**Hand-over after the visit: bin handling vehicle for fruit packhouses**

The customer builds packing lines and would place about 20 vehicles a year. Forklifts now carry and stack the bins; drivers are scarce and fruit gets bruised. He wants an autonomous, track-bound vehicle that fetches, turns, carries and stacks bins along one fenced lane.

**Load**
- Bins up to 500 kg, 800 to 1,200 mm wide, 1,100 to 1,200 deep, 580 to 780 high. A 40 mm rim runs between the corner posts, its underside 50 mm below the top. Fork openings on two sides only.
- In its place, a rim's underside lies 530 to 2,000 mm above the floor.
- No bin may drop when power fails.

**Duty**
- 100 moves an hour with 3 m runs; 1.5 m/s on long runs.

**Site, as given**
- Stations on both sides, the bins' near edge 750 mm from the lane's middle. The vehicle must pass them. Far-side bins stand on 450 mm stands.
- Beside each station, 1,500 mm either side of the middle is clear for turning.
- The lane is bare concrete. A 22 kg/m flat-bottom rail lies 1,090 mm out on the far side, its head 50 mm wide and 95 mm high. A conductor rail follows at 1,240 mm, 340 mm high: 400 V, three phases, two earth conductors.
- Shock absorbers at the lane's ends, on the middle, 250 mm up.
- Lowest beam 4,100 mm. Parking bay 4,600 mm long, with a bin on board.
- Damp, gritty, leaves on the floor; no hosing.

**Limits**
- Empty mass up to 4,000 kg. Supply draw up to 7 kW.
- Stop functions to EN ISO 13849-1, performance level d.
- Works cost about €90,000.

**Our shop**
We cut, weld and machine steel plate. Twenty a year pays for no patterns or press tools. One floor borer takes large weldments, and two fitters do the assembly.

# The design

Places are in mm: x forward from the rear axle, y from the lane's middle, z from the floor.

**What the lane asks for**

1. **Load cases.** A full bin weighs 4.9 kN. Two positions govern: held ahead while running, and held out sideways at a station. I budget 3,000 kg for the vehicle. Summing the pieces gives an estimate nearer 3,450 kg, so I use that for loads.

2. **A counterweighted body with the head in front.** A gantry astride the lane would put its legs where the stations are. The body is 1,200 wide, on four fixed wheels of 330 mm. The far-side rail steers it through two guide arms with eccentric rollers, so the lane stays bare.

3. **Ballast instead of length.** With the arms forward, the bin hangs 1,895 ahead of the front axle: 4.9 × 1.895 = 9.3 kN m, and the head adds to it. Fourteen steel plates, about 1,200 kg over the rear axle, give back 11.8 × 1.4 = 16.5 kN m. Body and ballast together hold an estimated 1.46 times the tipping moment. A longer wheelbase could share this, but the bay leaves only 470 mm. Plain cut plates also cost less than a casting.

**Getting a bin past the vehicle's own flank**

4. **Two sideways axes.** The bin's near edge must come 750 out. One slide with that stroke would need a carriage too wide to pass the stations. So the slide shifts 390 each way in work, and the gripper runs out another 450. The near edge reaches 390 + 450 − 15 = 825.

5. **A swivel between them** serves both sides through 180 degrees. Fully open, the arms reach 725 back from its axis. The lower roller bracket ends 810 behind that axis, which leaves 85.

6. **Hooks under the rim.** Forks would need the right side of each bin. A friction clamp at 0.4 would squeeze with 6 kN a side and depend on power. Two hook bars reach 30 under the rim and open to 1,290. A self-locking Tr24×5 screw moves both; rubber-faced pads centre the bin.

**Mast and head**

7. **A single-stage mast.** The hooks' top face works from 476 to 2,271, so a telescopic mast gains nothing. Each upright is a 100 × 80 × 5 tube behind a rolled 110 × 60 × 15 channel, with two braces to the body. Mast rollers stand 680 apart; the bin alone, 1,739 ahead of the chains, loads each pair with 4.9 × 1.739 / 0.68 = 12.5 kN. Further rollers on hard strips take side loads: 4.9 × 1.425 / 0.725 = 9.6 kN from the bin alone.

8. **Swivel shaft.** Bin, gripper and spine held out give about 6.4 kN m. At the 80 mm bearing seat that is 128 N/mm² in quenched and tempered 42CrMo4, without the notch at its shoulder, whose fatigue is still to be worked out. Two tapered roller bearings 32016 sit back to back.

**Six axes against their drives**

| Axis | Needs | Has, rated |
|---|---|---|
| Travel | 3,950 kg × 0.5 m/s² plus 2% rolling, on 165 mm: 450 N m | 560 N m |
| Lift | about 1,290 kg: 12.7 kN | 13 kN, peak 26 |
| Shift | about 980 kg × 1 m/s²: 1 kN | 2.2 kN |
| Swivel | about 330 kg m² to 38°/s in 1 s: 220 N m | 500 N m |
| Reach | about 650 kg × 1 m/s²: 0.65 kN | 0.7 kN, peak 2.1 |
| Grip | centring only | 1.8 kN for both jaws |

The front axle is driven, because the load sits on it. Gear spindles between gearbox and wheel units allow for a welded chassis that is not exactly in line. Two 16B-1 chains lift; each carries 6.3 kN and breaks at 60. The lift brake holds 90 × 32 / 0.081 = 35.5 kN, 2.8 times the load. Two pinions on one shaft keep the slide from rocking.

**Power and signals.** A collector on the rear guide arm feeds six servo drives in a ventilated cabinet. Energy chains follow lift, shift and reach; the gripper's cables pass down the hollow swivel shaft. Stop buttons, limit switches, chain load pins and the earth monitor act on a two-channel safety controller.

**Making twenty a year**

- Plate pieces: laser or plasma cut, then welded or screwed. No tooling.
- Wheel and swivel seats: bored on the floor borer after welding, since weld distortion would tilt them. The plates therefore carry stock for a 2 mm spot face.
- Profile-rail seats: milled after welding, 3 mm deep. One rail of each pair lies against a shoulder.
- Mast and cross tracks: sawn from rolled mast section.
- Hubs, shafts, bearing housings: turned. Gears: hobbed.
- Covers: thin sheet, cut, rolled or folded.
- Bought: gearmotors, screws, guides, rollers, chains, bearings, treads, sensors and control gear.

**Assembly by two fitters**

1. Weld, machine and paint the frames.
2. Slide the travel drive in through the nose on its plate; plug on the four wheel units, built and shimmed on the bench.
3. Fit the guide arms. Stack and tie the ballast before anything overhangs.
4. Fit the cabinet, then the mast and lift drive.
5. Build the whole head on the bench, sling it by three lugs and lower it into the mast from above.
6. Fit mast caps, chains, energy chain, braces, covers and doors.
7. Set the encoders, prove the brakes and stops, test at 125% load.

For service, the doors lift off, the hood slides off rearward past the braces, and the travel drive comes out through the nose once the front wheel units are drawn.

**Check against the brief**

- 500 kg: drives and chains are sized for it; the frames' fatigue life is to be worked out, then tested.
- Bin sizes: met; the pads close to 770, the hooks open to 1,290, and their length of 685 fits a depth of 1,100.
- Rim heights 530 to 2,000: met, 476 to 2,271.
- Near edge at 750, both sides: met, 825.
- Passing the stations: met; 708 at the head's sensor leads, 725 with the jaws fully open and the slide centred.
- Far-side stands at 450: met if they are open underneath up to 380, the height of the collector's top; the buyer has yet to confirm that.
- Turning within 1,500: met with the slide centred; a 1,200 bin sweeps √(600² + 1,185²) = 1,328.
- 100 moves an hour: met by the sum where no stack stands under the turning bin, 33.5 to 35.3 s of the 36; missed at high stacks, with 39.3 or more; to be timed. Two 3 m runs take 9.8 s, four quarter turns 9.5, side strokes 5.2 and grip 2. The ramps of the turns and side strokes add 4 × 1 + 4 × 0.3 = 5.2 s. Lifts of about 5 s that wait for the turns would make it 37. The controller therefore raises and lowers during the quarter turns: from the carrying height of 1,200 to 2,150 takes 0.95 / 0.395 + 0.5 = 2.9 s, and a turn 3.4. Only lifting off and setting down, 150 each, still wait: 2 × (0.15 / 0.395 + 0.5) = 1.8 s. Over a stack the lift must wait too: the turning bin reaches 1,185 from the lane's middle, stacks begin at 750, and a bin that sinks or rises there would strike them. So it rises before such a turn and sinks after it. One loaded turn at a high stack then adds 2.9 s, which makes 36.4. The empty arms reach 950, so the empty turn there waits as long: 39.3. At every station they must turn above a bin's top too: 1.8 s more, unless the side strokes cover those lifts. A faster swivel or shift drive must win back the miss.
- 1.5 m/s: met; the gearmotor's 88 rpm on 165 mm gives 1.52.
- Rail, conductor rail and shock absorbers: met; arms, collector and buffers are set to the given places. A bin carried ahead rides above the front absorber, its underside at 470 or more.
- Beam at 4,100: met; the swivel motor's plug reaches 3,655 at the upper buffer.
- Bay of 4,600: met, 4,128 with a 1,200 bin.
- 4,000 kg: met on the estimate of 3,450; to be weighed.
- 7 kW: to be tested. It holds only if travel and lift do not run at full power together: 2.7 kN × 1.5 m/s = 4.1 kW and 12.7 kN × 0.395 m/s = 5.0 kW make 9.1 at the shafts. The controller therefore keeps the lift still during runs. A lift during a quarter turn then takes the most: 5.0, 0.4 for its ramp and 220 N m × 0.66 rad/s = 0.15 for the swivel make 5.6 kW at the shafts. Losses and 0.3 kW for the 24 V gear come on top: 7 holds only if 84% reaches the shafts. The losses are to be summed; if they are higher, the lift must run slower.
- No dropped bin: hooks, self-locking screw and brakes serve it; to be proved by cutting power.
- Performance level d: to be validated, the bar on runs with raised arms included.
- Leaves and grit: scrapers guard the wheels and the cabinet is filtered, but chains and racks run open. To be tested. Against damp the frames are painted, but chains and profile rails are unpainted steel and need a greasing plan.
- €90,000: not costed. Cut-plate ballast, weldments without tooling and bought drives serve it.

**Weak spots that stay open**

- The lift's rated force is barely above its load; motor heat needs a test. Before that, the cycle's effective torque is to be calculated; above 1,065 N m it takes a larger motor.
- With the arms across the lane, the gripper's guide plate passes the carriage's end plates by 15, and an open jaw plate passes 4 under their sensor rails. Both gaps need a check under load; if sag closes one, the plate or rail must be cut back.
- The weld toes at the posts' inner corners, by the brace tie and upper tie, and the neck's seam on its plate have the least fatigue reserve. They go on the inspection list. Their stress ranges must be known before release, and the plates thickened where they fall short.
- Hard braking with a full bin held ahead at the top would lift the tail, at an estimated 1.55 m/s². The controller stays at 0.5, the brake gives 0.73 but twice that as it bites, 1.46. That is too near, so the controller bars runs with the arms ahead, bin or no bin, while the hooks stand above 1,200. The safety controller must bar them too, which isn't in the model yet. At that height the tallest bin's underside is 1,200 − 730 = 470 up, clear of the front absorber and, when it turns to the far side, of the conductor rail. Head and bin, 1,290 kg, then hang 1,071 lower than at the top. That takes 1,380 kg m off an estimated 4,700 for the whole vehicle, and the tail lifts only at 1.55 × 4,700 / 3,320 = 2.2 m/s². Two claws under the rail's head are the last hold.

design.py (build123d, millimetres) builds the pieces and their assembly, and ends with product, the parts list, where each made piece names the folder of its shop programs. Its other words: bodies: what moves as one, the first standing still; joins: how the copies of a body hold; joints: a tree, each at 0 in the pose drawn; stops: copies that meet at the end of a range; couples: gears, screws, belts and cables; rolls: how it runs on the floor; cables: drawn only; order: each copy with the way it comes from, and how far; show: about six seconds of the product at work; along: threaded on before the wire is fixed; carries: the load of its use; yearly: how many are made in a year; spec: the ratings, loads, sizes and flows of such a product; drives: what moves each axis; tools: tool points with their payload; tolerances: datums, sizes and fits that matter, by piece. Part 1 of 7:

FILE: design.py
"""Binmatic: a track-bound shuttle that carries and stacks fruit bins. Travel, lift, side shift, swivel, reach and grip."""

import math
from functools import cache

from build123d import *


# x runs along the track from the rear axle to the mast, y across it (near side minus), z up from the floor.
X, Y, Z = Vector(1, 0, 0), Vector(0, 1, 0), Vector(0, 0, 1)
SIDES = (-1, 1)
CLEAR = {3: 3.4, 4: 4.5, 5: 5.5, 6: 6.6, 8: 9, 10: 11, 12: 13.5, 14: 15.5, 16: 17.5, 20: 22}  # ISO 273
PITCH = {3: 0.5, 4: 0.7, 5: 0.8, 6: 1, 8: 1.25, 10: 1.5, 12: 1.75, 14: 2, 16: 2, 20: 2.5}  # ISO 261
KEYS = {30: (8, 7, 4), 32: (10, 8, 5), 50: (14, 9, 5.5), 58: (16, 10, 6), 80: (22, 14, 9)}  # DIN 6885: width, height, depth in the shaft
SUNK_SEAT = {d: 2.24 * d + 0.2 for d in PITCH}  # ISO 10642
SLIP, TIGHT = 0.04, 0.03  # on the diameter of a keyed hub, and of a dowel hole
LEAD_IN, VENT, PLATE, THIN = 0.8, 7, 20, 12
SPOT, FACED = 2, 3  # what is milled off a weldment under a flange, and under a profile guide


def circle(d, count, first=0, centre=(0, 0)):
    """Points evenly spaced on a circle."""
    turns = [math.radians(first + 360 * k / count) for k in range(count)]
    return [(centre[0] + d / 2 * math.cos(a), centre[1] + d / 2 * math.sin(a)) for a in turns]


def grid(us, vs):
    return [(u, v) for u in us for v in vs]


def pair(size, about=0):
    return (about - size, about + size)


def row(count, pitch, about=0):
    return [about + (k - (count - 1) / 2) * pitch for k in range(count)]


# ---- Axes
LIFT, SHIFT_REACH, SWIVEL, REACH, GRIP = (-925, 1050), 400, (0, 180), (0, 450), (0, 290)
HEAD_X, HEAD_Y = 2710, -320
SHIFT, SHIFT_WORK = pair(SHIFT_REACH, -HEAD_Y), pair(SHIFT_REACH - 10, -HEAD_Y)  # to the buffers, and to the safe position limits of its drive

# ---- Chassis
WHEELBASE, WHEEL_D, HALF, BAY = 1400, 330, 600, 175
AXLES, AXLE_Z = (0, WHEELBASE), WHEEL_D / 2
NOSE_T, RIB_T, SILL_T, FLOOR_T = 15, 15, 6, 10
TAIL, NOSE = -BAY - PLATE, WHEELBASE + BAY + NOSE_T
FLOOR_Z, DECK_Z, SKIRT_Z, SILL_Y, RIB_Y = 50, 350, 20, 470, 200
WEB_Z = (FLOOR_Z + FLOOR_T, DECK_Z - THIN)
SILLS = (BAY + RIB_T, WHEELBASE - BAY - RIB_T)
SILL_SLOT, SCRAPER, SCRAPER_BOLTS = (965, 231, 80, 32), (35, 100, 4, 135), grid(pair(38), [117])
DRIVE_WELL, DECK_WINDOWS = ((790, NOSE + 20), (-125, 190)), [((225, 740), (-340, 430)), ((790, 1150), (240, 430))]  # in the deck, for the travel drive and for cooling air
RIB_WINDOW = ((250, 400), (110, 290))
FLOOR_WINDOWS = [(xs, pair(430)) for xs in ((290, 740), (790, 1180), (1250, 1515))]
LASHING_HOLES, LASHING_D = grid(pair(580), [255]), 15  # in the nose plate
DRIVE_WAY, DRIVE_PLATE = (175, 295), (230, (FLOOR_Z, DECK_Z - 5))  # the travel drive hangs on a plate, and is drawn out with it through the nose
DRIVE_PLATE_SCREWS, DRIVE_PLATE_DOWELS, TRAVEL_BOLTS = grid(pair(205), row(4, 75, 197)), grid(pair(205), [197]), grid(pair(75), pair(60, AXLE_Z))
TRAVEL_CASE, TRAVEL_FOOT = 100, NOSE - WHEELBASE  # half height of the travel gearbox, and its mounting face
TRAVEL_BUFFER, TRAVEL_BUFFER_Z = (100, 30), 250  # they meet the shock absorbers at the track's ends
EARTH_WASHER, LUG_T, LUG_END, EARTH_STUD = (8.4, 15, 0.8), 1.2, (26, 0, 4), (8, 12)
SUPPLY_EARTH, DECK_EARTHS = (490, 285), {"cabinet": (950, -330), "panel": (900, 520), "hood": (240, 490)}  # screws in the tail plate and in the deck
PANEL_EARTH, HOOD_EARTH, DOOR_EARTH = (838, 1188), (490, 425), (900, 385)  # studs inside the switch panel and the cabinet's door, and a bolt through the hood
BALLAST, BALLAST_COUNT, TIE_RODS, TIE_ROD = (344, 886, 40), 14, grid([-80], pair(200)), 625  # restores about one and a half times the worst tipping moment

# ---- Guide arms. They reach out on the far side, to the track's rail and to the conductor rail on its posts.
TRACK_Y, TRACK_RAIL = 1090, (50, 68, 95)  # a flat-bottom rail of 22 kg/m: width, underside and top of its head
CONDUCTOR_Y, CONDUCTOR_Z = 1240, 340
GUIDE_ARM_T, GUIDE_ARM_Y, GUIDE_ARM_Z = 15, (255, TRACK_Y + 90), (145, 255)
GUIDE_ARM_HEAD, GUIDE_ARM_FOOT = (TRACK_Y - 120, 290), 92  # where the rear arm rises and how high, and how low both reach beside the rail
GUIDE_ARM_BOLTS, GUIDE_ARM_SLOT, GUIDE_ARM_SET = grid((285, 545), pair(28, sum(GUIDE_ARM_Z) / 2)), 18.5, 12  # slots set the height over the rail
RAIL_NOTCH = (29, 120)  # half width and top: 25 over the rail, for the treads' sag and wear
CAM_ROLLER, CAM_SEAT = (47, 24), 24  # NUKRE47: diameter and width, and the eccentric collar that sets it by 1 each way
ROLLER_PAD, ROLLER_PAD_Z, ROLLER_STAND, ROLLER_SPAN = (58, 50), 99, 32, (TRACK_RAIL[0] + CAM_ROLLER[0]) / 2 + 0.5  # each roller stands on a pad beside the rail
CLAW_GAP, CLAW_TOE, CLAW_BOLTS = 6, (14, 44), grid([60], (145, 190))  # two claws reach under the rail's head and hold the tail down
READER, READER_Z, READER_SCREWS = (70, 70, 60), 225, pair(20, TRACK_Y)  # looks down on a code tape on the rail
COLLECTOR_Y, COLLECTOR_BOX = TRACK_Y - 90, (45, 60, (200, 280))
COLLECTOR_SCREWS = grid([COLLECTOR_Y], (225, 265))
# Each travel switch looks sideways for its own steel strip on the posts, 10 from its face. The strip begins 3000 before the place where the switch stands
# when the buffer meets that end of the track; the stop from 1.5 m/s takes 150 to begin and 2250 on its ramp.
TRAVEL_SWITCH, TRAVEL_SWITCHES, TRAVEL_SWITCH_Y = (30, 80), grid([-90], (200, 260)), TRACK_Y + 120
SWITCH_BRACKET, SWITCH_BRACKET_Y = (135, 6, (170, 290)), TRACK_Y + 78
DECK_WAY, DECK_WAY_AT = (60, 40), (-132, 530)  # the arm's cables come up through the corner of the wheel bay

# ---- Wheel units; lengths run outward from the middle of the track. A turned outline is (diameter, where it ends).
AXLE_D, AXLE_END, STUB_START, HUB_BORE, GEAR_SHAFT_D = 60, 581, 345, 58, 50
HUB_KEY, COUPLING_KEY = (497, 80), (297, 45)  # start and length
WHEEL_BEARING, WHEEL_SEAL = (AXLE_D, 95, 23, 17.5), (75, 95, 10)  # 32012: bore, outside, widths of cone and cup
WHEEL_SHOULDER, WHEEL_SEAL_AT = (410, 457), (375, 482)  # the cups stand back to back on this shoulder
# The hub screw clamps both cones on a spacer and a shim. Each unit is first measured on a mandrel; its shim is chosen for 0.03 to 0.08 of end play once the press fits have taken up their 0.1.
END_PLAY, WHEEL_SHIM = 0.05, (AXLE_D + 0.2, 75, 0.5)
WHEEL_CONES, HUB_AT = (WHEEL_SHOULDER[0] - WHEEL_BEARING[2], WHEEL_SHOULDER[1] + WHEEL_BEARING[2] + END_PLAY), 494
SHIM_AT = WHEEL_SHOULDER[1] + END_PLAY - WHEEL_SHIM[2]
HOUSING_D, HOUSING_SCREWS, HOUSING_SEAT, HOUSING_SPOT, WHEEL_BOLTS, DRIVER_WAY = 120, circle(150, 6, 30), 120.05, 184, circle(140, 6), 20
TYRE_AT, TYRE_W, CORE_D, WEB_AT, CAP_AT, CAP_T = 495, 100, 230, (555, 573), 583, 10
WHEEL_HOUSING = (375, [(HOUSING_D, SILL_Y - SPOT), (180, 492)], [(WHEEL_BEARING[1], WHEEL_SHOULDER[0]), (85, WHEEL_SHOULDER[1]), (WHEEL_BEARING[1], 492)])
CONE_SPACER = (WHEEL_SHOULDER[0], [(68, SHIM_AT)], [(AXLE_D + 0.2, SHIM_AT)])
CONE_SEAT = AXLE_D + 0.03  # the middle of n6
SEAL_SLEEVE = (WHEEL_CONES[1], [(WHEEL_SEAL[0], HUB_AT)], [(CONE_SEAT + SLIP, HUB_AT)])  # the outer seal runs on it
STUB_AXLE = (STUB_START, [(WHEEL_SEAL[0], WHEEL_CONES[0]), (CONE_SEAT, HUB_AT - 1), (HUB_BORE + 0.06, AXLE_END)], [])  # cones and hub are pressed on
HALF_AXLE = (293, [(GEAR_SHAFT_D, STUB_START), *STUB_AXLE[1]], [])
HUB = (HUB_AT, [(110, 535), (180, WEB_AT[0]), (89.95, CAP_AT)], [(HUB_BORE, CAP_AT)])
WHEEL_CORE = (TYRE_AT, [(CORE_D, TYRE_AT + TYRE_W)], [(200, WEB_AT[0]), (90, WEB_AT[1]), (200, TYRE_AT + TYRE_W)])
HUB_CAP = (CAP_AT, [(72, CAP_AT + CAP_T)], [(CLEAR[12], CAP_AT + CAP_T)])
COUPLING_HUB, COUPLING_AT, COUPLING_SLEEVE, COUPLING_SCREW_AT = (75, 56), (102, STUB_START), (104, 175), 18  # a gear spindle on each side lets gearbox and wheel units lie out of line

# ---- Body
HOOD_R, HOOD_Z, SKIN = 786, 455, 2
ARCH = (TAIL + HOOD_R, HOOD_Z)
ROOF, HOOD_LAP, SEAMS, SKIRT = HOOD_Z + HOOD_R, 320, (680, 1006), 90  # the seams part hood, middle deck and front deck
FRONT_R, DOOR_CORNER = 40, 25
FRAME_Y, FRAME_T = 574, 6
FRONT = [(1437, ROOF), (1437, 1110), (1527, DECK_Z)]  # the frames' front edge
FRONT_SLOPE = math.degrees(math.atan2(FRONT[2][0] - FRONT[1][0], FRONT[1][1] - FRONT[2][1]))
WINDOW_R, WINDOW_Z, MULLION = 630, (390, 1085), 60
DOOR_R, DOOR_ARCH, DOOR_Z, DOOR_FRONT = 710, (660, 405), 353, (1465, 1555)
DOOR_TOP, RIM = DOOR_ARCH[1] + DOOR_R, HALF - SKIN - FRAME_Y - FRAME_T
LOCKS, LOCK_D, LOCK_SLEEVE = grid((388, 1268), [742]), 48, (24, 30)
DOOR_HOOKS, DOOR_HOOK, DOOR_LIFT = [(x, 950) for x, _ in LOCKS], (4, 25, 6), 8  # thickness, height and barb; a door hangs on them until it is lifted
TUBE, BRACE_TUBE = (60, 40, 5), (100, 60, 6)
HOOD_SCREWS, SEAM_SCREWS, LAP_SCREW_Z = row(4, 340), pair(15), 335
DECK_SCREW_X = [seam + x for seam in SEAMS for x in SEAM_SCREWS]
DECK_STOP, ANTENNA, GUARD_HOLE_D, SHROUD_T = (903, -343), (727, -355), 28, 2
RATING_PLATE, RATING_PLATE_AT = (96, 44, 0.5), (832, 1203)
MAST_GAP, CHAIN_GAP = (1345, 300), (1100, -380)  # where the front deck is cut away
NOSE_PANEL_Y, GUARD_X, GUARD_GAP = 385, 1104, (130, 720)
PANEL_T, PANEL_HOLE, NOSE_VENTS, NOSE_VENT = 3, 22.5, grid(row(6, 24), (-130, -620)), (10, 140)  # the vents are measured down the slope of a nose panel
SERVICE_HOLE, SERVICE_COVER, COVER_SCREWS = ((730, 930), (1136, 1198)), ((655, 1003), (1125, 1215)), grid((705, 955), (1135, 1190))  # in both side frames, over the doors
LOW_COVER_SCREWS = COVER_SCREWS[::2]  # the near cover has only these, under the skirt, and slides out downward
SWITCH_PANEL = ((SEAMS[0] + 4, SERVICE_COVER[0][1]), SERVICE_COVER[1])  # the far one clears the hood's skirt
MAIN_SWITCH_AT, STOP_BUTTON_AT = grid((765, 900), [sum(SERVICE_HOLE[1]) / 2])  # on the far flank, out of the carriage's way

# ---- Mast
POST, POST_X, POST_Y, MAST_TOP = (100, 80, 5), 1375, 180, 3235
CHANNEL = (110, 60, 15)
MAST_Y, FOOT_T = POST_Y + POST[1], 25
FOOT_Z, TRACK_X = DECK_Z + FOOT_T, POST_X + POST[0] + CHANNEL[0] / 2
FOOT_BOLTS = [(x, s * y) for s in SIDES for x, y in ((1285, 230), (1335, 230), (1450, 335), (1550, 335))]
FOOT_DOWELS = grid([1500], pair(345))
POST_TOP_T, CAP_SCREWS, BEACON = 15, grid([1450], (203, 237)), (1500, -225)
MAST_BUFFER, MAST_BUFFER_Y = (50, 50), 280  # the lower two stand on the deck, in holes of the foot
STRIP, STRIP_X, STRIP_SCREWS, STRIP_PLAY = (56, 5, 2780), TRACK_X + CHANNEL[0] / 2 - 28, grid([-14], row(10, 300)), 3  # hard tracks for the thrust rollers
HEAD_PLATE_Z, UPPER_TIE, BRACE_TIE = 3160, (2490, 2720, 15), (2000, 2200, PLATE)
POST_FRONT, CHANNEL_Y = POST_X + POST[0], MAST_Y - CHANNEL[1]
HEAD_PLATE_FRONT, EAR_R = 42, 8  # ahead of the posts, two ears of the head plate reach to the channels' backs
MAST_BOX, MAST_BOX_Z = (80, 170, 255), 1460
BOX_TIE, BOX_TIE_Z = (200, 300, 8), (MAST_BOX_Z, 1980)  # height at the waist and at the ends, and thickness; the upper tie of the two stands ahead of the brace tie
BRACE, BRACE_Y, BRACE_X, BRACE_ANGLE = (40, 40, 3), 230, 610, 50
BRACE_FOOT, BRACE_BOLT, BRACE_NOTCH = (66, 150, 10), 48, (ARCH[0] + 1, 48)  # the feet are bolted down under the hood, which is notched from there to its edge
BRACE_Z, BRACE_RUN = ROOF - 14, POST_X - PLATE - THIN - BRACE_X
BRACE_TOP = BRACE_Z + BRACE_RUN * math.tan(math.radians(BRACE_ANGLE))
BRACE_SEAT = BRACE_Z - BRACE_FOOT[2]
LIMIT_CAM, LIMIT_EARLY = (14, (1905, 2005)), 80  # a lobe on the carriage's side plate trips each switch so far before the buffer, and keeps it tripped
LIMIT_SWITCHES = grid([1425], (LIMIT_CAM[1][1] + LIFT[1] - LIMIT_EARLY, LIMIT_CAM[1][0] + LIFT[0] + LIMIT_EARLY))

# ---- Lift drive
CHAIN_PITCH, CHAIN_ROLLER, CHAIN_INSIDE, CHAIN_W, CHAIN_H, CHAIN_PIN = 25.4, 15.9, 17, 31.8, 21, (8.3, 36.1)  # ISO 606 16B-1: between and over the plates, and the riveted pins
CHAIN_Y, SPROCKET_TEETH, RUN_LINKS, SPROCKET_X, SPROCKET_Z = 126, 20, 97, 1475, 516
SPROCKET_R = CHAIN_PITCH / 2 / math.sin(math.pi / SPROCKET_TEETH)
IDLER_Z, IDLER_W = SPROCKET_Z + RUN_LINKS * CHAIN_PITCH, 45
FORK, FORK_GAP, LOAD_PIN_D, PIN_EAR = (70, 15, 110), IDLER_W + 1, 20, 27  # a lug's width, thickness and height; each fork is drawn up on its own screw, by 32 at most
LIFT_FEET, SPROCKET_SCREW_AT = grid((SPROCKET_X - 120, SPROCKET_X + 90), pair(100)), 18
GUIDE_SLOT = (SPROCKET_X - SPROCKET_R - CHAIN_H / 2 - 2, 21.5, 11)  # floor, half width and corner radius
CHAIN_GUIDE, GUIDE_SCREWS = ((1350, 1440), 90, 90), grid([POST_X - UPPER_TIE[2] / 2], pair(28))
GUIDE_SLEEVE, GUIDE_WASHER = (8.4, 12), (8.4, 16, 1.6)  # steel takes the screws' preload through the plastic
ANCHOR, ANCHOR_DOGS, KEEPER_T = (70, 100), 4, 10
DOG_HALF, DOG_ROOT, GROOVE_HALF, GROOVE_DEPTH, DOG_GAP = 7.5, 2, 19, CHAIN_H + 0.4, CHAIN_ROLLER + 0.3  # the groove clears the pins by 0.95 a side
ANCHOR_Z = SPROCKET_Z + 49.5 * CHAIN_PITCH
ANCHOR_X = SPROCKET_X + SPROCKET_R - GROOVE_DEPTH / 2
KEEPER_SCREWS, ANCHOR_SCREWS = grid(pair(27), pair(30)), grid(pair(18), pair(30))

# ---- Energy chain
E_CHAIN, E_LINK, E_RUNS, E_Y = (40, 76), 52, (1165, 1365), -331
E_FIXED, E_MOVING, HANGER_Z = 18, 10, 2030  # links in the two straight runs
E_MOVING_Z, TOW_T, HANGER_Y = 1285, 8, -276
TOW_Z = E_MOVING_Z + E_MOVING * E_LINK
DUCT, DUCT_X, DUCT_Z, LOOM_Z = (25, E_CHAIN[1], 2), GUARD_X + SKIN + 2, (660, HANGER_Z - 3), 595

# ---- Carriage
SIDE_Y, SIDE_X, SIDE_Z, ROLLER_Z = MAST_Y + 5, 1475, (1325, 2135), (1410, 2090)
BACK_X, BACK_Z, CROSS_HALF, END_T = 1640, (1420, 1925), 645, 8
CROSS_X, CROSS_Z = BACK_X + CHANNEL[0] / 2, (1360, 2165)  # outer faces of the cross channels
BACK_TONGUE, TONGUE_R = 220, 40  # ahead of the mast, a tongue of the back plate rises to the upper channel and takes the side load across the gap
SIDE_HOOK = ((1605, 1712), 2195)  # the side plates reach over the upper channel, and are welded to its flange and back
SIDE_TOOLING = grid([1600], pair(250, sum(ROLLER_Z) / 2))  # they hold the plate down for boring
WEIGHT_CHANNEL, WEIGHT_Z = (160, 55, 18), 1574
BAR_SCREWS = grid([0, *[s * y for s in SIDES for y in row(4, 145, 377.5)]], pair((WEIGHT_CHANNEL[0] - WEIGHT_CHANNEL[2]) / 2, WEIGHT_Z))
BAR_DOWELS = grid(pair(520), [WEIGHT_Z])
STUD_D, ROLLER, WEIGHT_ROLLER = 40, (77.7, 23, 15), (123, 37, 12)  # diameter, width, and how far each stands off its plate
# The overhung head always presses a roller on the same flange. An eccentric stud sets it there, which leaves 2.3 to the other flange; the weight rollers leave 1.
ECCENTRIC, WEIGHT_DROP = ((w - 2 * wall - roller[0]) / 2 for (w, _, wall), roller in ((CHANNEL, ROLLER), (WEIGHT_CHANNEL, WEIGHT_ROLLER)))
THRUST_X, THRUST_Z, THRUST_BAR = TRACK_X + CHANNEL[0] / 2 + 2, (1380, 2105), 50  # four rollers on the strips carry a bin held out to the side
THRUST_Y = pair(MAST_Y - CHANNEL[1] - STRIP[1] - CAM_ROLLER[0] / 2 - 0.05)
STUD_WASHER = (0, [(56, 8)], [(CLEAR[12], 8)])
TOW_SCREWS, SENSOR_WAY = grid((1580, 1620), [1770]), (1602, 1891)
MODULE, PINION_TEETH, RACK, RACK_X = 4, 25, (50, 30), 1720
RACK_PITCH_X, RACK_SCREWS = RACK_X + RACK[0] - MODULE, grid([CROSS_X + (CHANNEL[0] - CHANNEL[2]) / 2], row(8, 165))
RACK_DOWELS = grid([RACK_SCREWS[0][0]], pair(495))  # reamed once the backlash is set
END_OUTLINE = [(BACK_X, CROSS_Z[0] - 6), (1790, CROSS_Z[0] - 6), (1790, 1475), (2205, 1475), (2205, 1650), (2060, 1650), (1895, 1800), (1895, 1925), (1810, 1925), (1810, 2175), (BACK_X, 2175)]
END_SCREWS = [*grid(pair(25, CROSS_X), (CROSS_Z[0] + CHANNEL[2] / 2, CROSS_Z[1] - CHANNEL[2] / 2)), *grid([BACK_X + THIN + WEIGHT_CHANNEL[2] / 2], pair(40, WEIGHT_Z))]
SLING_BOLT = (1830, 1905)  # closes the thread by which an end plate is slung
# The head is slung by three lugs, which stand round its centre of mass and well above it: two on the upper cross channel, one on the swivel housing.
SLING_LUG, SLING_EYE, SLING_LUGS, HOUSING_LUG_Z = (70, 28, 42), 22, grid([1666], pair(560)), 2040  # width of the foot, radius and height of the eye
STRUT, STRUT_RISE, STRUT_X, SENSOR_RAIL, SENSOR_RAIL_AT = (40, 40, 3), 240, 2070, (40, 60, 3), ((1810, 2205), 1485)
SHIFT_BUFFER, SHIFT_BUFFERS = (50, 50), grid([CROSS_X], (1435, 2090))  # one for each roller bracket; they give 28 before a roller meets the end plate
PHOTO_EYES, PHOTO_EYE = [(1728, 2115), (2150, 1560)], (40, 60, 22)  # the second is the tip eye
DISTANCE_SENSOR_AT, DISTANCE_SENSOR = (1770, 1760), (80, 90, 40)
STACK_SENSOR_AT, STACK_SENSOR = (1705, 1520), (60, 105, 30)
CLAMP_HOLES, CLAMP_GAP = pair(10), 9
CROSS_CHAIN, BEND_R, CROSS_BEND, CROSS_RUNS = (40, 54), 75, (1686, -485, 1832), (445, 100)  # the shift's energy chain: height and width, the middle of its bend, its lower and upper run
TRAY_T, TRAY_Y, TRAY_Z, TRAY_WALLS, TRAY_SCREWS = 3, (-CROSS_HALF + 5, CROSS_BEND[1] + CROSS_RUNS[0]), CROSS_BEND[2] - BEND_R - CROSS_CHAIN[0] / 2, (30, 73), grid(row(3, 240, -330), [1795])
CROSS_FOOT_SCREWS, CROSS_END_SCREWS = grid(pair(12, CROSS_BEND[0]), [TRAY_Y[1] - 15]), grid([-92], (1950, 1972))
BACK_WAY, BACK_WAY_Z = (80, 40), 1685  # cables pass the back plate under the tray
INPUT_BOX, INPUT_BOX_Z, BOX_WALL, BOARD, BOARD_HOLES = (180, 150, 56), 1760, 3, (160, 100, 1.6), grid(row(3, 72), (-42, 30))
INPUT_SOCKETS, BOARD_STAND, BOARD_DROP, LID_POSTS = row(10, 15), 23, 10, grid(pair(83), pair(68))  # M8 panel sockets stand over those of the board, which lies low in the box

# ---- Slide and boom; across the track these are measured from the swivel axis
SLIDE_X, BRACKET_Z, BRACKET_X, BRACKET_HALF = 1725, (1425, 2080), (1660, 1900), 195
CROSS_ROLLERS, WEIGHT_ROLLERS, SLIDE_TOOLING = pair(125), grid(pair(155), [WEIGHT_Z - WEIGHT_DROP]), grid(pair(55), (1485, 1700))  # the tooling holes hold the plate down for boring
SHIFT_AXIS, SHIFT_SHAFT_D, SHIFT_SHAFT_Z = (RACK_PITCH_X + MODULE * PINION_TEETH / 2, -150), 30, (CROSS_Z[0] - RACK[1], 2325)
SHIFT_KEYS = [(SHIFT_SHAFT_Z[0] + 4, 45), (CROSS_Z[1] - 19, 45), (2259, 63)]  # start and length
INSERT_SCREW_AT, FLANGE_BEARING_SCREWS = 35.5, grid(pair(58.5, SHIFT_AXIS[0]), [SHIFT_AXIS[1]])  # UCFL206
FLANGE_DOWELS = grid(pair(42), [14])  # a round dowel places each bearing and a diamond pin clocks it; the flange's two holes are reamed in a jig, from the bearing's bore
FLANGE_PIN, FLANGE_PIN_DEPTH, FLANGE_PIN_HOLE = (5, 24), 11, 5.03  # pressed so deep into the bracket; the flange slips over them
DIAMOND_HEAD, DIAMOND_LAND, DIAMOND_FLANK = 4.95, 1.5, 30  # across the lands, their width, and the flanks' angle; the lands stand square to the line between the two pins
SHIFT_PINION = (0, [(MODULE * (PINION_TEETH + 2), RACK[1]), (60, 55)], [(SHIFT_SHAFT_D + SLIP, 55)])
SHELF_Z, SHELF_END, CHEEK_T = 2228, 2220, 8
SHIFT_FEET = grid((SHIFT_AXIS[0] - 45, SHIFT_AXIS[0] + 80), pair(76, SHIFT_AXIS[1]))
TORQUE_ARM_Z, TORQUE_ARM_T, TORQUE_PIN, TORQUE_BUSH = SHELF_Z + THIN + 4, 8, (SHIFT_AXIS[0] + 60, 40), (12.5, 32, 20)  # the gear motor rides on its shaft; an arm with a rubber bush takes its torque
SHIFT_MOTOR_Z = TORQUE_ARM_Z + TORQUE_ARM_T
MOTOR_SPACER = (CROSS_Z[1] + RACK[1], [(42, SHIFT_MOTOR_Z + 4)], [(SHIFT_SHAFT_D + 0.2, SHIFT_MOTOR_Z + 4)])
BOOM, BOOM_Z, BOOM_END, SLIDE_WAY, SLIDE_SLOT = (160, 80, 10), 1885, HEAD_X - 110, 2025, (130, 44)
THROAT_X, CHEEK_TAIL = 2055, pair(30, BOOM_Z + BOOM[1] / 2)  # the cheeks run on along the boom to the housing, so that no seam ends where it bends most
THROAT_R = 60  # in the cheeks' inside corners at the boom's root

# ---- Swivel; measured from its axis
CASE_X, CASE_HALF, CASE_T, LID_Z = (-370, 145), 140, 10, 2103
LID_SCREWS = grid(row(4, 150, sum(CASE_X) / 2), pair(CASE_HALF - CASE_T / 2))
LID_DOWELS = [(sum(CASE_X) / 2 + s * 150, s * (CASE_HALF - CASE_T / 2)) for s in SIDES]
DRAIN_PLUG, GREASE_NIPPLE = (-110, 1925), (-86, 2060)
SWIVEL_MODULE, SWIVEL_TEETH, GEAR_Z, GEAR_W = 3, (22, 66), 2048, 30
MOTOR_X = -SWIVEL_MODULE * sum(SWIVEL_TEETH) / 2
SWIVEL_BEARING, SWIVEL_SEAL, SWIVEL_SHOULDER = (80, 125, 29, 22), (90, 125, 12), (1929, 1996)  # 32016; the cups stand back to back on the shoulder
SWIVEL_CONES = (SWIVEL_SHOULDER[0] - SWIVEL_BEARING[2], SWIVEL_SHOULDER[1] + SWIVEL_BEARING[2])
CARTRIDGE_SEAT, CARTRIDGE_SPOT, CARTRIDGE_SCREWS = 150, 211, circle(182, 8, 22.5)
CARTRIDGE = (BOOM_Z, [(CARTRIDGE_SEAT - 0.05, BOOM_Z + PLATE - SPOT), (208, 1920), (CARTRIDGE_SEAT, 2022)], [(SWIVEL_BEARING[1], SWIVEL_SHOULDER[0]), (112, SWIVEL_SHOULDER[1]), (SWIVEL_BEARING[1], 2022)])
NECK_D, NECK_Z, NECK_SCREWS, LOCKNUT, CABLE_BORE = 130, (1675, 1815), circle(110, 12, 15), (75, 98, 13), 25  # KM15
SWIVEL_SHAFT = (NECK_Z[1] - 6, [(59.95, NECK_Z[1]), (NECK_D, 1835), (SWIVEL_SEAL[0], SWIVEL_CONES[0]), (SWIVEL_BEARING[0], 2072), (LOCKNUT[0] - 3, 2078), (LOCKNUT[0], 2094)], [(CABLE_BORE, 2094)])
SWIVEL_KEY, OUTPUT_D = (2029, 40), 32
SWIVEL_WHEEL = (SWIVEL_CONES[1], [(102, GEAR_Z), (SWIVEL_MODULE * (SWIVEL_TEETH[1] + 2), GEAR_Z + GEAR_W)], [(SWIVEL_BEARING[0] + SLIP, GEAR_Z + GEAR_W)])
SWIVEL_PINION = (GEAR_Z - 2, [(SWIVEL_MODULE * (SWIVEL_TEETH[0] + 2), GEAR_Z + GEAR_W + 2), (52, 2098)], [(OUTPUT_D + SLIP, 2098)])
PINION_SCREW_Z, GEARBOX_PILOT, GEARBOX_SCREWS = 2089, 80, circle(100, 4, 45, (MOTOR_X, 0))
LID_HOLE_D, LID_LIP, LID_CLAMP = 36, 3, (-230, 118)
STOP_R, STOP_PIN, STOP_BLOCK, STOP_PAST = 68, (20, 50), (30, 25), 2.5  # a pin in the wheel meets two blocks under the lid, 2 degrees past the range
SWIVEL_STOPS = grid([-(STOP_PIN[0] + STOP_BLOCK[0]) / 2 - STOP_PAST], pair(STOP_R))

# ---- Spine and gripper; measured from the swivel axis, x along the jaws' guides and y along the arms
NECK = (NECK_Z[0], [(NECK_D, NECK_Z[1])], [(60, NECK_Z[1])])
RAIL, RAIL_SEAT, RAIL_PITCH = (28, 26), (30, FACED), 80  # profile rails of size 30; one of each pair lies against the wall of its seat, and the other is set from it
BLOCK, BLOCK_HOLES = (97, 60, 45), grid(pair(20), pair(20))
GUIDE_Z, GUIDE_HALF, GUIDE_DEPTH = 1490, 490, 300
GUIDE_TOP, GUIDE_SEAT_Z, GUIDE_TOOLING = GUIDE_Z + PLATE, GUIDE_Z + PLATE - FACED, grid(pair(320), (85, 185))  # the tooling holes hold the plate down for milling
REACH_RAIL_X, REACH_RAIL, REACH_RAIL_Z, REACH_BLOCK_Y = pair(60), 780, GUIDE_SEAT_Z + BLOCK[2], (-20, 202)  # the gripper runs out under the spine
SPINE_HALF, SPINE_Y, SPINE_T, SPINE_FLOOR_T, BULKHEAD_T = 100, (-75, 715), 6, 15, 8
SPINE_Z, SPINE_FLOOR_Z, BULKHEAD_Y = (GUIDE_TOP + THIN, NECK_Z[0] - THIN), REACH_RAIL_Z - RAIL_SEAT[1], NECK_D / 2 - BULKHEAD_T / 2  # the neck stands on the spine's end and a bulkhead
SPINE_WAY, SPINE_HOLE_D, REACH_MIDDLE = (440, 1636), 36, sum(SPINE_Y) / 2
REACH_UNIT, REACH_UNIT_Z, REACH_NUT, REACH_END = 60, 1578, (42, (170, 230)), 35  # the ball screw's square housing, its nut's width and place, and its end blocks
REACH_UNIT_X, REACH_UNIT_Y = SPINE_HALF + REACH_UNIT / 2, (REACH_NUT[1][0] - REACH_END, REACH_NUT[1][1] + REACH[1] + REACH_END)
REACH_UNIT_SCREWS, REACH_NUT_SCREWS = grid((REACH_UNIT_Y[0] + 17, REACH_UNIT_Y[1] - 17), pair(18, REACH_UNIT_Z)), grid([REACH_UNIT_X], pair(15, sum(REACH_NUT[1]) / 2))
REACH_CHAIN, REACH_RUNS, CHAIN_FOOT = (25, 36), (60, 270), (56, 30, 4)  # the reach's energy chain, its lower and upper run, and the feet at its ends
REACH_BEND = (190, 60, GUIDE_TOP + 1 + REACH_CHAIN[0] / 2 + BEND_R)
REACH_FEET = [grid(pair(22, REACH_BEND[0]), [REACH_BEND[1] + run + CHAIN_FOOT[1] / 2]) for run in REACH_RUNS]
CHAIN_LUG_Z = GUIDE_TOP + 2 * BEND_R
NECK_PLATE_Z, NECK_POST_Y = 1710, 170
NECK_POST = (80, 100)  # bore and diameter
RAIL_Y, RAIL_Z, BLOCK_X = (40, 260), GUIDE_Z + RAIL_SEAT[1], (52, 150)  # each jaw has two blocks on each rail
SEAT_PLAY = (RAIL_SEAT[0] - RAIL[0]) / 2
RAIL_SEATS, REACH_SEATS = (RAIL_Y[0], RAIL_Y[1] - SEAT_PLAY), (REACH_RAIL_X[0] + SEAT_PLAY, REACH_RAIL_X[1])
GUIDE_SEAT_X, JAW_SHOULDER = (REACH_RAIL_X[0] - BLOCK[1] / 2, 155), RAIL_Y[1] + BLOCK[1] / 2  # the blocks of those rails lie against these shoulders
JAW_SEAT_Z = RAIL_Z - BLOCK[2]
JAW_TOOLING = [(240, 308), (380, 390)]  # they hold the plate down for milling
JAW_Z, JAW_GAP, JAW_BACK, SHUT_STOP = JAW_SEAT_Z + FACED - PLATE, 5, 200, (0, 100)
SCREW_Y, SCREW_Z, SCREW_D, SCREW_LEAD, NUT, NUT_X, NUT_HOLES = 135, 1471, 24, 5, (60, 70, 40), 88, pair(25)
NUT_BORE = SCREW_D + 0.5  # ISO 2904
SUPPORT, SUPPORT_HOLES, SCREW_BEARING = (25, 80, 43), pair(29), (15, 32, 9)  # 6002
SUPPORT_BORE, SUPPORT_X = 28, NUT_X + NUT[0] / 2 + GRIP[1]
SUPPORT_SEAT = (SUPPORT[0] + 6, SUPPORT[1] + 26, 12)  # milled with the rail seats: width, length and corner
GRIP_MOTOR_X, GRIP_MOTOR_Z, GRIP_MOTOR_SCREWS = 440, SCREW_Z + 105, circle(90, 4, 45)
PULLEY_TEETH, BELT_PITCH, BELT_W, PULLEY_X = (18, 24), 5, 15, GRIP_MOTOR_X + 24
GRIP_BRACKET, BELT_SET, GUARD_SCREWS = (6, 110, (1450, 1627)), 4, grid(pair(42, SCREW_Y), [1525])
GUARD_DEPTH, GUARD_WALL = 38, 2.5
RAIL_GUARD, RAIL_GUARD_SCREWS = ((295, 435), 10, (1462, GUIDE_TOP)), grid((315, 415), [GUIDE_Z + PLATE / 2])
ARM, ARM_X, ARM_Y = (40, 120, 4), 415, (130, 950)  # the pads shut to 770, and the hooks open to 1290
ARM_Z, HOOK, HOOK_Y, HOOK_BEVEL = JAW_Z - ARM[1], (80, 12), (250, 935), 8  # the hooks lie between a bin's corner posts
PAD, FACING_T, PAD_SCREWS = (5, 60, 700), 5, row(4, 200)
PAD_AT, ARM_CAP_T = (585, ARM_Z + 55), 3
BACK_STOP, BACK_STOP_Y, BACK_STOP_Z, LEAD_CLIP_Z = (50, 50, 5), -40, 1295, 1438
GRIP_SWITCHES, GRIP_SWITCH, BIN_SWITCH_Z, SPLITTER = [(-280, 205), (-370, 86)], (12, 95), 1350, (-235, 110)  # the rear jaw plate leaves one switch when open, the other when shut

# ---- Cabinet and control gear
CABINET, CABINET_AT = (600, 300, 600), (730, -400)
CABINET_SCREWS = grid(pair(180, CABINET_AT[0]), pair(60, CABINET_AT[1] - 50))
GEAR_PLATE, GEAR_PLATE_Y, GEAR_PLATE_Z = (550, 550, 5), -268, 650
GEAR_PLATE_SCREWS = grid(pair(258), pair(258))
LARGE_DRIVE, SMALL_DRIVE, SUPPLY_MODULE = 90, 60, 70


def side_by_side(widths, gap):
    """The middles of things that stand in a row about zero."""
    start = -(sum(widths.values()) + gap * (len(widths) - 1)) / 2
    return {name: start + sum(list(widths.values())[:k]) + gap * k + width / 2 for k, (name, width) in enumerate(widths.items())}


DRIVE_W = {"reach": SMALL_DRIVE, "grip": SMALL_DRIVE, "swivel": SMALL_DRIVE, "shift": SMALL_DRIVE, "supply": SUPPLY_MODULE, "lift": LARGE_DRIVE, "travel": LARGE_DRIVE}
DRIVE_AT = side_by_side(DRIVE_W, 1)
DRIVE_Z, DRIVE_H, DRIVE_EARS, DRIVE_DEPTH, DIN_Z, DIN_SCREWS = 110, 240, pair(137), 180, -140, pair(262)
DIN_GEAR = {"Branch breaker": (36, 70, 1), "Fuse holder": (54, 70, 1), "Contactor": (45, 90, 2), "Power supply": (65, 125, 1), "Circuit protector": (18, 80, 2), "Controller": (72, 75, 1),
            "Safety controller": (45, 110, 1), "Earth monitor": (23, 90, 1), "Radio": (30, 90, 1), "Terminal row": (50, 50, 1)}  # width, depth and count
DIN_AT = side_by_side({name: (w + 1) * count for name, (w, _, count) in DIN_GEAR.items()}, 0)
DIN_H, CABLE_SLOT, DRIVE_TERMINALS = 90, ((-436, -278), pair(35, LOOM_Z)), 10
FAN, FAN_Y, FAN_Z, OUTLET_Z = (148, 124, 58), -470, 482, 850  # frame, cut-out and depth; 55 m3/h carry 275 W away with a rise of 15 K
LANES = {"input": (27, 7), "shift": (18.5, 9), "shift encoder": (10, 7), "swivel": (1.5, 9), "swivel encoder": (-7, 7), "grip": (-16, 9), "reach": (-25.5, 9)}  # place in the lift's energy chain, diameter
CROSS_LANES = {"input": (-14, 6), "shift": (-6.5, 6), "shift encoder": (2, 6), "swivel": (10.5, 6), "swivel encoder": (-10, -6), "grip": (-1, -6), "reach": (9, -6)}  # in the shift's: across, and outward in its bend
ENTRIES = {  # y, z and diameter of each cable where it passes the cabinet's wall
    **{name: (E_Y + lane, LOOM_Z, d) for name, (lane, d) in LANES.items()},
    "travel": (-386, 572, 13), "travel encoder": (-400, 590, 7), "lift": (-371, 582, 13), "lift encoder": (-415, 600, 7),
    "antenna": (-290, 616, 5), "near stop": (-290, 607, 5), "far stop": (-290, 598, 5), "mast": (-290, 587, 9)}
REAR_ENTRIES = {"supply": (-310, 610, 14), "resistor": (-421, 578, 11), "reader": (-324, 574, 5), "rear limit": (-340, 584, 5), "front limit": (-352, 590, 5)}
RESISTOR, RESISTOR_AT, RESISTOR_WAY_Z = (360, 100, 80), (1310, 465), 390  # it stands alone in the far well beside the mast, behind the vents
RESISTOR_SCREWS = grid(pair(70, RESISTOR_AT[0]), pair(62, RESISTOR_AT[1]))


# ---- Features that many pieces share
SUB = Mode.SUBTRACT


def rect(us, vs, radius=0, mode=Mode.ADD):
    """In a sketch: a rectangle between two pairs of coordinates."""
    size = abs(us[1] - us[0]), abs(vs[1] - vs[0])
    with Locations((sum(us) / 2, sum(vs) / 2)):
        RectangleRounded(*size, radius, mode=mode) if radius else Rectangle(*size, mode=mode)


def outline(*corners, mode=Mode.ADD):
    """In a sketch: a polygon."""
    area = sum(a[0] * b[1] - a[1] * b[0] for a, b in zip(corners, (*corners[1:], corners[0])))
    Polygon(*(corners if area > 0 else corners[::-1]), align=None, mode=mode)


def corners_at(sketch, points):
    """The corners of a sketch that lie at these points."""
    return [sketch.vertices().sort_by_distance(point)[0] for point in points]


def mirrored(half):
    """The corners of an outline that is symmetric about its first axis, from those of one half."""
    return [*half, *[(u, -v) for u, v in reversed(half)]]


def holes(points, d):
    """In a sketch: round holes."""
    with Locations(*points):
        Circle(d / 2, mode=SUB)


def slots(points, d, play):
    """In a sketch: holes drawn out along the second axis."""
    with Locations(*points):
        SlotCenterToCenter(play, d, rotation=90, mode=SUB)


def quarter(centre, r, bottom, end, mode=Mode.ADD):
    """In a sketch: the body's side view, a box whose upper rear corner is a quarter circle."""
    x, z = centre
    rect((x - r, x), (bottom, z), mode=mode)
    rect((x, end), (bottom, z + r), mode=mode)
    add((Pos(x, z) * Face(Wire([Edge.make_circle(r, start_angle=90, end_angle=180), Edge.make_line((-r, 0), (0, 0)), Edge.make_line((0, 0), (0, r))]))), mode=mode)


def hollow_section(size):
    """In a sketch: rectangular tube of (width, height, wall)."""
    w, h, wall = size
    RectangleRounded(w, h, 2 * wall)
    RectangleRounded(w - 2 * wall, h - 2 * wall, wall, mode=SUB)


def block(xs, ys, zs, radius=0, along=Axis.Z, mode=Mode.ADD):
    """A box between three pairs of coordinates, rounded along one axis."""
    box = Solid.make_box(*(abs(b - a) for a, b in (xs, ys, zs)), Plane((min(xs), min(ys), min(zs))))
    add(box.fillet(radius, box.edges().filter_by(along)) if radius else box, mode=mode)


def barrel(starts, way, d, length, mode=Mode.ADD):
    """Cylinders from one or several points along a direction."""
    add([Solid.make_cylinder(d / 2, length, Plane(p, z_dir=way)) for p in (starts if isinstance(starts, list) else [starts])], mode=mode)


def drill(starts, way, d, depth):
    barrel(starts, way, d, depth, SUB)


def tap(starts, way, d, depth):
    """Blind tapped holes: the thread, and three pitches of core hole that end in the drill's point."""
    r, end = (d - PITCH[d]) / 2, depth + 3 * PITCH[d]
    half = Face(Wire.make_polygon([(0, 0, 0), (d / 2, 0, 0), (d / 2, 0, depth), (r, 0, depth), (r, 0, end), (0, 0, end + 0.6 * r)]))
    add([Plane(p, z_dir=way) * Solid.revolve(half, 360, Axis.Z) for p in starts], mode=SUB)


def blind(starts, way, d, depth):
    """Blind holes that end in the drill's point."""
    half = Face(Wire.make_polygon([(0, 0, 0), (d / 2, 0, 0), (d / 2, 0, depth), (0, 0, depth + 0.3 * d)]))
    add([Plane(p, z_dir=way) * Solid.revolve(half, 360, Axis.Z) for p in starts], mode=SUB)


def lead_in(mouths, way, d):
    """Chamfers at the mouths of bores."""
    add([Solid.make_cone(d / 2 + LEAD_IN, d / 2, LEAD_IN, Plane(p, z_dir=way)) for p in mouths], mode=SUB)


def countersink(starts, way, d):
    """Seats for ISO 10642 screws."""
    add([Solid.make_cone(SUNK_SEAT[d] / 2, d / 2, (SUNK_SEAT[d] - d) / 2, Plane(p, z_dir=way)) for p in starts], mode=SUB)


def stepped(start, steps, inside=False, edge=LEAD_IN):
    """The (r, z) line of a stepped diameter or bore, with a lead-in on each standing corner."""
    out, points, z0 = -1 if inside else 1, [], start
    for k, (d, z1) in enumerate(steps):
        r = d / 2
        drop = [out * (r - steps[n][0] / 2) if 0 <= n < len(steps) else r for n in (k - 1, k + 1)]
        first, last = (min(edge, step / 3, (z1 - z0) / 3) for step in drop)
        points += [(r - out * first, z0), (r, z0 + first)] if first > 0 else [(r, z0)]
        points += [(r, z1 - last), (r - out * last, z1)] if last > 0 else [(r, z1)]
        z0 = z1
    return points


def turned(profile):
    """A turned body about z, from (start, outside steps, inside steps); it starts at z = 0."""
    start, outside, inside = profile
    line = stepped(start, outside) + (stepped(start, inside, True)[::-1] or [(0, outside[-1][1]), (0, start)])
    revolve(Face(Wire.make_polygon([(r, 0, z - start) for r, z in line])), Axis.Z)


def ring(bore, d, zs):
    add(Solid.revolve(Face(Wire.make_polygon([(bore / 2, 0, zs[0]), (d / 2, 0, zs[0]), (d / 2, 0, zs[1]), (bore / 2, 0, zs[1])])), 360, Axis.Z))


def key_outline(d, start, length):
    w, _, depth = KEYS[d]
    with BuildSketch(Plane.YZ.offset(d / 2 - depth)) as seat:
        with Locations((0, start + length / 2)):
            SlotOverall(length, w, rotation=90)
    return seat.sketch


def key_seat(d, start, length):
    """A round-ended seat on the +x side of a shaft along z."""
    extrude(key_outline(d, start, length), KEYS[d][2] + 1, mode=SUB)


def keyway_depth(d):
    return d / 2 + KEYS[d][1] - KEYS[d][2] + 0.3


def keyway(d, zs):
    """A broached keyway on the +x side of a bore along z."""
    block((0, keyway_depth(d)), pair(KEYS[d][0] / 2), zs, mode=SUB)


BACKLASH = 0.2


def tooth_gaps(module, teeth, zs):
    """Cuts involute teeth of 20 degrees, with a gap on +x; the root is the curve that the hob's tip leaves."""
    r, angle, tip = module * teeth / 2, math.radians(20), 0.25 * module
    half, deep = math.pi * module / 4 + BACKLASH / 2, 1.25 * module - tip
    side = half - deep * math.tan(angle) - tip / math.cos(angle)

    def cut_by(u, depth, normal):
        roll = depth / math.tan(normal) - u
        x, y, turn = r - depth, u + roll, -roll / r
        return Vector(x * math.cos(turn) - y * math.sin(turn), x * math.sin(turn) + y * math.cos(turn), zs[0])

    root = [cut_by(side + tip * math.cos(a), deep + tip * math.sin(a), a) for a in map(math.radians, (90, 65, 45, 30, 20))]
    flank = [cut_by(half - h * math.tan(angle), h, angle) for h in (module * f for f in (0.6, 0.2, -0.2, -0.6, -1))]
    line = root + flank
    other = [Vector(p.X, -p.Y, p.Z) for p in line]
    far = Vector(r + 4 * module, 0, zs[0])
    gap = Face(Wire([Edge.make_spline(line), Edge.make_line(line[-1], far), Edge.make_line(far, other[-1]), Edge.make_spline(other), Edge.make_line(other[0], line[0])]))
    cutter = Solid.extrude(gap, (0, 0, zs[1] - zs[0]))
    add([cutter.rotate(Axis.Z, 360 * k / teeth) for k in range(teeth)], mode=SUB)


def legs(corners, radii):
    """The straight legs of a bent strip's inner face, as pairs of points."""
    corners = [Vector(c) for c in corners]
    ways = [(b - a).normalized() for a, b in zip(corners, corners[1:])]
    backs = [0, *[r * math.tan(math.radians(a.get_angle(b)) / 2) for a, b, r in zip(ways, ways[1:], radii)], 0]
    return [(a + way * s, b - way * e) for a, b, way, s, e in zip(corners, corners[1:], ways, backs, backs[1:])]

def strip(corners, radii, t):
    """In a sketch: the section of a bent sheet. The corners run clockwise along its inner face."""
    edges, ends, flats = [], [], legs(corners, radii)
    ways = [(b - a).normalized() for a, b in flats]
    for off in (0, t):
        line = [(a + Z.cross(way) * off, b + Z.cross(way) * off) for (a, b), way in zip(flats, ways)]
        edges += [Edge.make_line(a, b) for a, b in line]
        edges += [Edge.make_tangent_arc(p[1], way, q[0]) for p, q, way in zip(line, line[1:], ways)]
        ends.append((line[0][0], line[-1][1]))
    add(Face(Wire(edges + [Edge.make_line(a, b) for a, b in zip(*ends)])))


def in_xy(points, z):
    return [(x, y, z) for x, y in points]


def in_xz(points, y):
    return [(x, y, z) for x, z in points]


def in_yz(points, x):
    return [(x, y, z) for y, z in points]


# ---- Chassis: one weldment
@cache
def make_floor_plate():
    with BuildPart() as p:
        with BuildSketch():
            rect((TAIL + PLATE, NOSE - NOSE_T), pair(SILL_Y))
            rect(SILLS, pair(HALF))
            for window in FLOOR_WINDOWS:
                rect(*window, 15, SUB)
            holes(TIE_RODS, CLEAR[20])
        extrude(amount=FLOOR_T)
    return p.part


def end_wall(t, tapped, way=None):
    with BuildPart() as p:
        with BuildSketch(Plane.YZ):
            rect(pair(HALF), (SKIRT_Z, DECK_Z))
            if way:
                rect(pair(way[0]), (0, way[1]), 10, SUB)
            holes([(s * (TYRE_AT + TYRE_W / 2) + y, z) for s in SIDES for y, z in SCRAPER_BOLTS], 10)
            holes(GUIDE_ARM_BOLTS, 16)
            for points, d in tapped:
                holes(points, d)
        extrude(amount=t)
    return p.part


@cache
def make_tail_plate():
    return end_wall(PLATE, [(grid(HOOD_SCREWS, [LAP_SCREW_Z]), 6), ([SUPPLY_EARTH], 8), ([(0, TRAVEL_BUFFER_Z)], 12)])


@cache
def make_nose_plate():
    return end_wall(NOSE_T, [(DRIVE_PLATE_SCREWS, 12), (DRIVE_PLATE_DOWELS, 10 - TIGHT), (LASHING_HOLES, LASHING_D)], DRIVE_WAY)


@cache
def make_drive_plate():
    half, zs = DRIVE_PLATE
    with BuildPart() as p:
        with BuildSketch(Plane.YZ):
            rect(pair(half), zs, 10)
            holes(DRIVE_PLATE_SCREWS, CLEAR[12])
            holes(DRIVE_PLATE_DOWELS, 10)
            holes(TRAVEL_BOLTS, CLEAR[16])
            holes([(0, TRAVEL_BUFFER_Z)], 12)
        extrude(amount=NOSE_T)
    return p.part


@cache
def make_bay_rib():
    with BuildPart() as p:
        with BuildSketch(Plane.YZ):
            rect((RIB_Y, HALF), WEB_Z)
            rect((SILL_Y, HALF), (SKIRT_Z, WEB_Z[0]))
            rect(*RIB_WINDOW, 40, SUB)
        extrude(amount=RIB_T / 2, both=True)
    return p.part


@cache
def make_axle_plate():
    with BuildPart() as p:
        with BuildSketch():
            rect(pair(BAY), [z - AXLE_Z for z in WEB_Z])
            holes([(0, 0)], HOUSING_SEAT)
            holes(HOUSING_SCREWS, 12)
        extrude(amount=PLATE)
        drill((0, 0, PLATE), -Z, HOUSING_SPOT, SPOT)
    return p.part


@cache
def make_sill_plate():
    x, z, w, h = SILL_SLOT
    with BuildPart() as p:
        with BuildSketch(Plane.XZ):
            rect(SILLS, WEB_Z)
            rect(pair(w / 2, x), pair(h / 2, z), 6, SUB)
        extrude(amount=SILL_T / 2, both=True)
    return p.part


@cache
def make_deck_plate():
    with BuildPart() as p:
        with BuildSketch():
            rect((TAIL + PLATE, NOSE - NOSE_T), pair(HALF))
            rect((TAIL - 50, BAY), pair(SILL_Y - PLATE), 6, SUB)  # ballast well
            rect(*DRIVE_WELL, 15, SUB)
            for window in DECK_WINDOWS:
                rect(*window, 15, SUB)
            holes(FOOT_BOLTS, CLEAR[20])
            holes(FOOT_DOWELS, 12)
            holes(grid([TRACK_X], pair(MAST_BUFFER_Y)), 10)
            holes([*CABINET_SCREWS, *RESISTOR_SCREWS, *DECK_EARTHS.values()], 8)
            rect(*[pair(size / 2, at) for size, at in zip(DECK_WAY, DECK_WAY_AT)], 15, SUB)
        extrude(amount=THIN)
    return p.part


@cache
def make_mast_seat():
    """Doubles the deck under the mast and takes its bolts."""
    with BuildPart() as p:
        with BuildSketch():
            outline((1250, 200), (1380, 200), (1570, 290), (1570, 375), (1410, 375), (1250, 270))
            holes([b for b in FOOT_BOLTS if b[1] > 0], 20)
        extrude(amount=FOOT_T / 2, both=True)
    return p.part


SCRAPER_BENDS = ([(-SCRAPER[2], SCRAPER[3]), (-SCRAPER[2], FLOOR_Z + SCRAPER[2]), (-SCRAPER[0], FLOOR_Z + SCRAPER[2])], [SCRAPER[2]])


@cache
def make_wheel_scraper():
    _, w, t, _ = SCRAPER
    with BuildPart() as p:
        with BuildSketch(Plane.XZ):
            strip(*SCRAPER_BENDS, t)
        extrude(amount=w / 2, both=True)
        drill(in_yz(SCRAPER_BOLTS, 0), -X, CLEAR[10], t)
    return p.part


@cache
def make_side_frame():
    t, h, _ = DOOR_HOOK
    with BuildPart() as p:
        with BuildSketch(Plane.XZ) as side:
            quarter(ARCH, HOOD_R, DECK_Z, FRONT[0][0])
            outline(*FRONT[1:], (FRONT[1][0], DECK_Z))
            fillet(side.vertices().sort_by_distance(FRONT[0])[0], FRONT_R)
            quarter(ARCH, WINDOW_R, WINDOW_Z[0], FRONT[0][0] - MULLION, SUB)
            for x, z in DOOR_HOOKS:
                rect(pair(MULLION / 2, x), (DECK_Z, WINDOW_Z[1]))
                rect(pair(t + 1, x), (z, z + h + DOOR_LIFT + 2), mode=SUB)
            rect(*SERVICE_HOLE, 6, SUB)
            holes(LOCKS, 8)
            holes(COVER_SCREWS, 6)
        extrude(amount=FRAME_T / 2, both=True)
    return p.part


def cross_tube(size, tapped=()):
    with BuildPart() as p:
        with BuildSketch(Plane.XZ):
            hollow_section(size)
        extrude(amount=FRAME_Y, both=True)
        drill((0, 0, -size[1] / 2), Z, VENT, size[2])
        if tapped:
            drill(in_xy(tapped, size[1] / 2), -Z, 6, size[2])
    return p.part


@cache
def make_deck_tube():
    return cross_tube(TUBE, grid(SEAM_SCREWS, HOOD_SCREWS))


@cache
def make_tail_tube():
    return cross_tube(TUBE)


@cache
def make_brace_tube():
    return cross_tube(BRACE_TUBE)


@cache
def make_brace_pad():
    with BuildPart() as p:
        with BuildSketch():
            Rectangle(BRACE_FOOT[0] - 2, BRACE_FOOT[1])
            holes(grid([0], pair(BRACE_BOLT)), 16)
        extrude(amount=FOOT_T)
    return p.part


@cache
def make_mast_guard():
    """Stands between the cabinet's room and the chains; the lift motor reaches through it."""
    with BuildPart() as p:
        with BuildSketch(Plane.YZ):
            rect(pair(FRAME_Y), (DECK_Z, ROOF - 5))
            rect((-GUARD_GAP[0], DRIVE_WELL[1][1]), (0, GUARD_GAP[1]), 15, SUB)
            rect(pair(50, E_Y), pair(50, LOOM_Z), 15, SUB)  # cables to the duct
            holes([(RESISTOR_AT[1], RESISTOR_WAY_Z)], GUARD_HOLE_D)
        extrude(amount=SKIN)
    return p.part


SLOPE = Plane((FRONT[1][0], 0, FRONT[1][1]), x_dir=Y, z_dir=X.rotate(Axis.Y, -FRONT_SLOPE))  # the nose panels' outer face
NOSE_CAP_LEG = FRONT_R + 12
NOSE_PANEL_BENDS = ([(FRONT[2][0] - 0.4 * math.tan(math.radians(FRONT_SLOPE)), DECK_Z + 0.4), FRONT[1], (FRONT[0][0], ROOF - NOSE_CAP_LEG)], [6])
NOSE_CAP_BENDS = ([(FRONT[0][0] - NOSE_CAP_LEG, ROOF - PANEL_T), (FRONT[0][0] - PANEL_T, ROOF - PANEL_T), (FRONT[0][0] - PANEL_T, ROOF - NOSE_CAP_LEG)], [FRONT_R - PANEL_T])
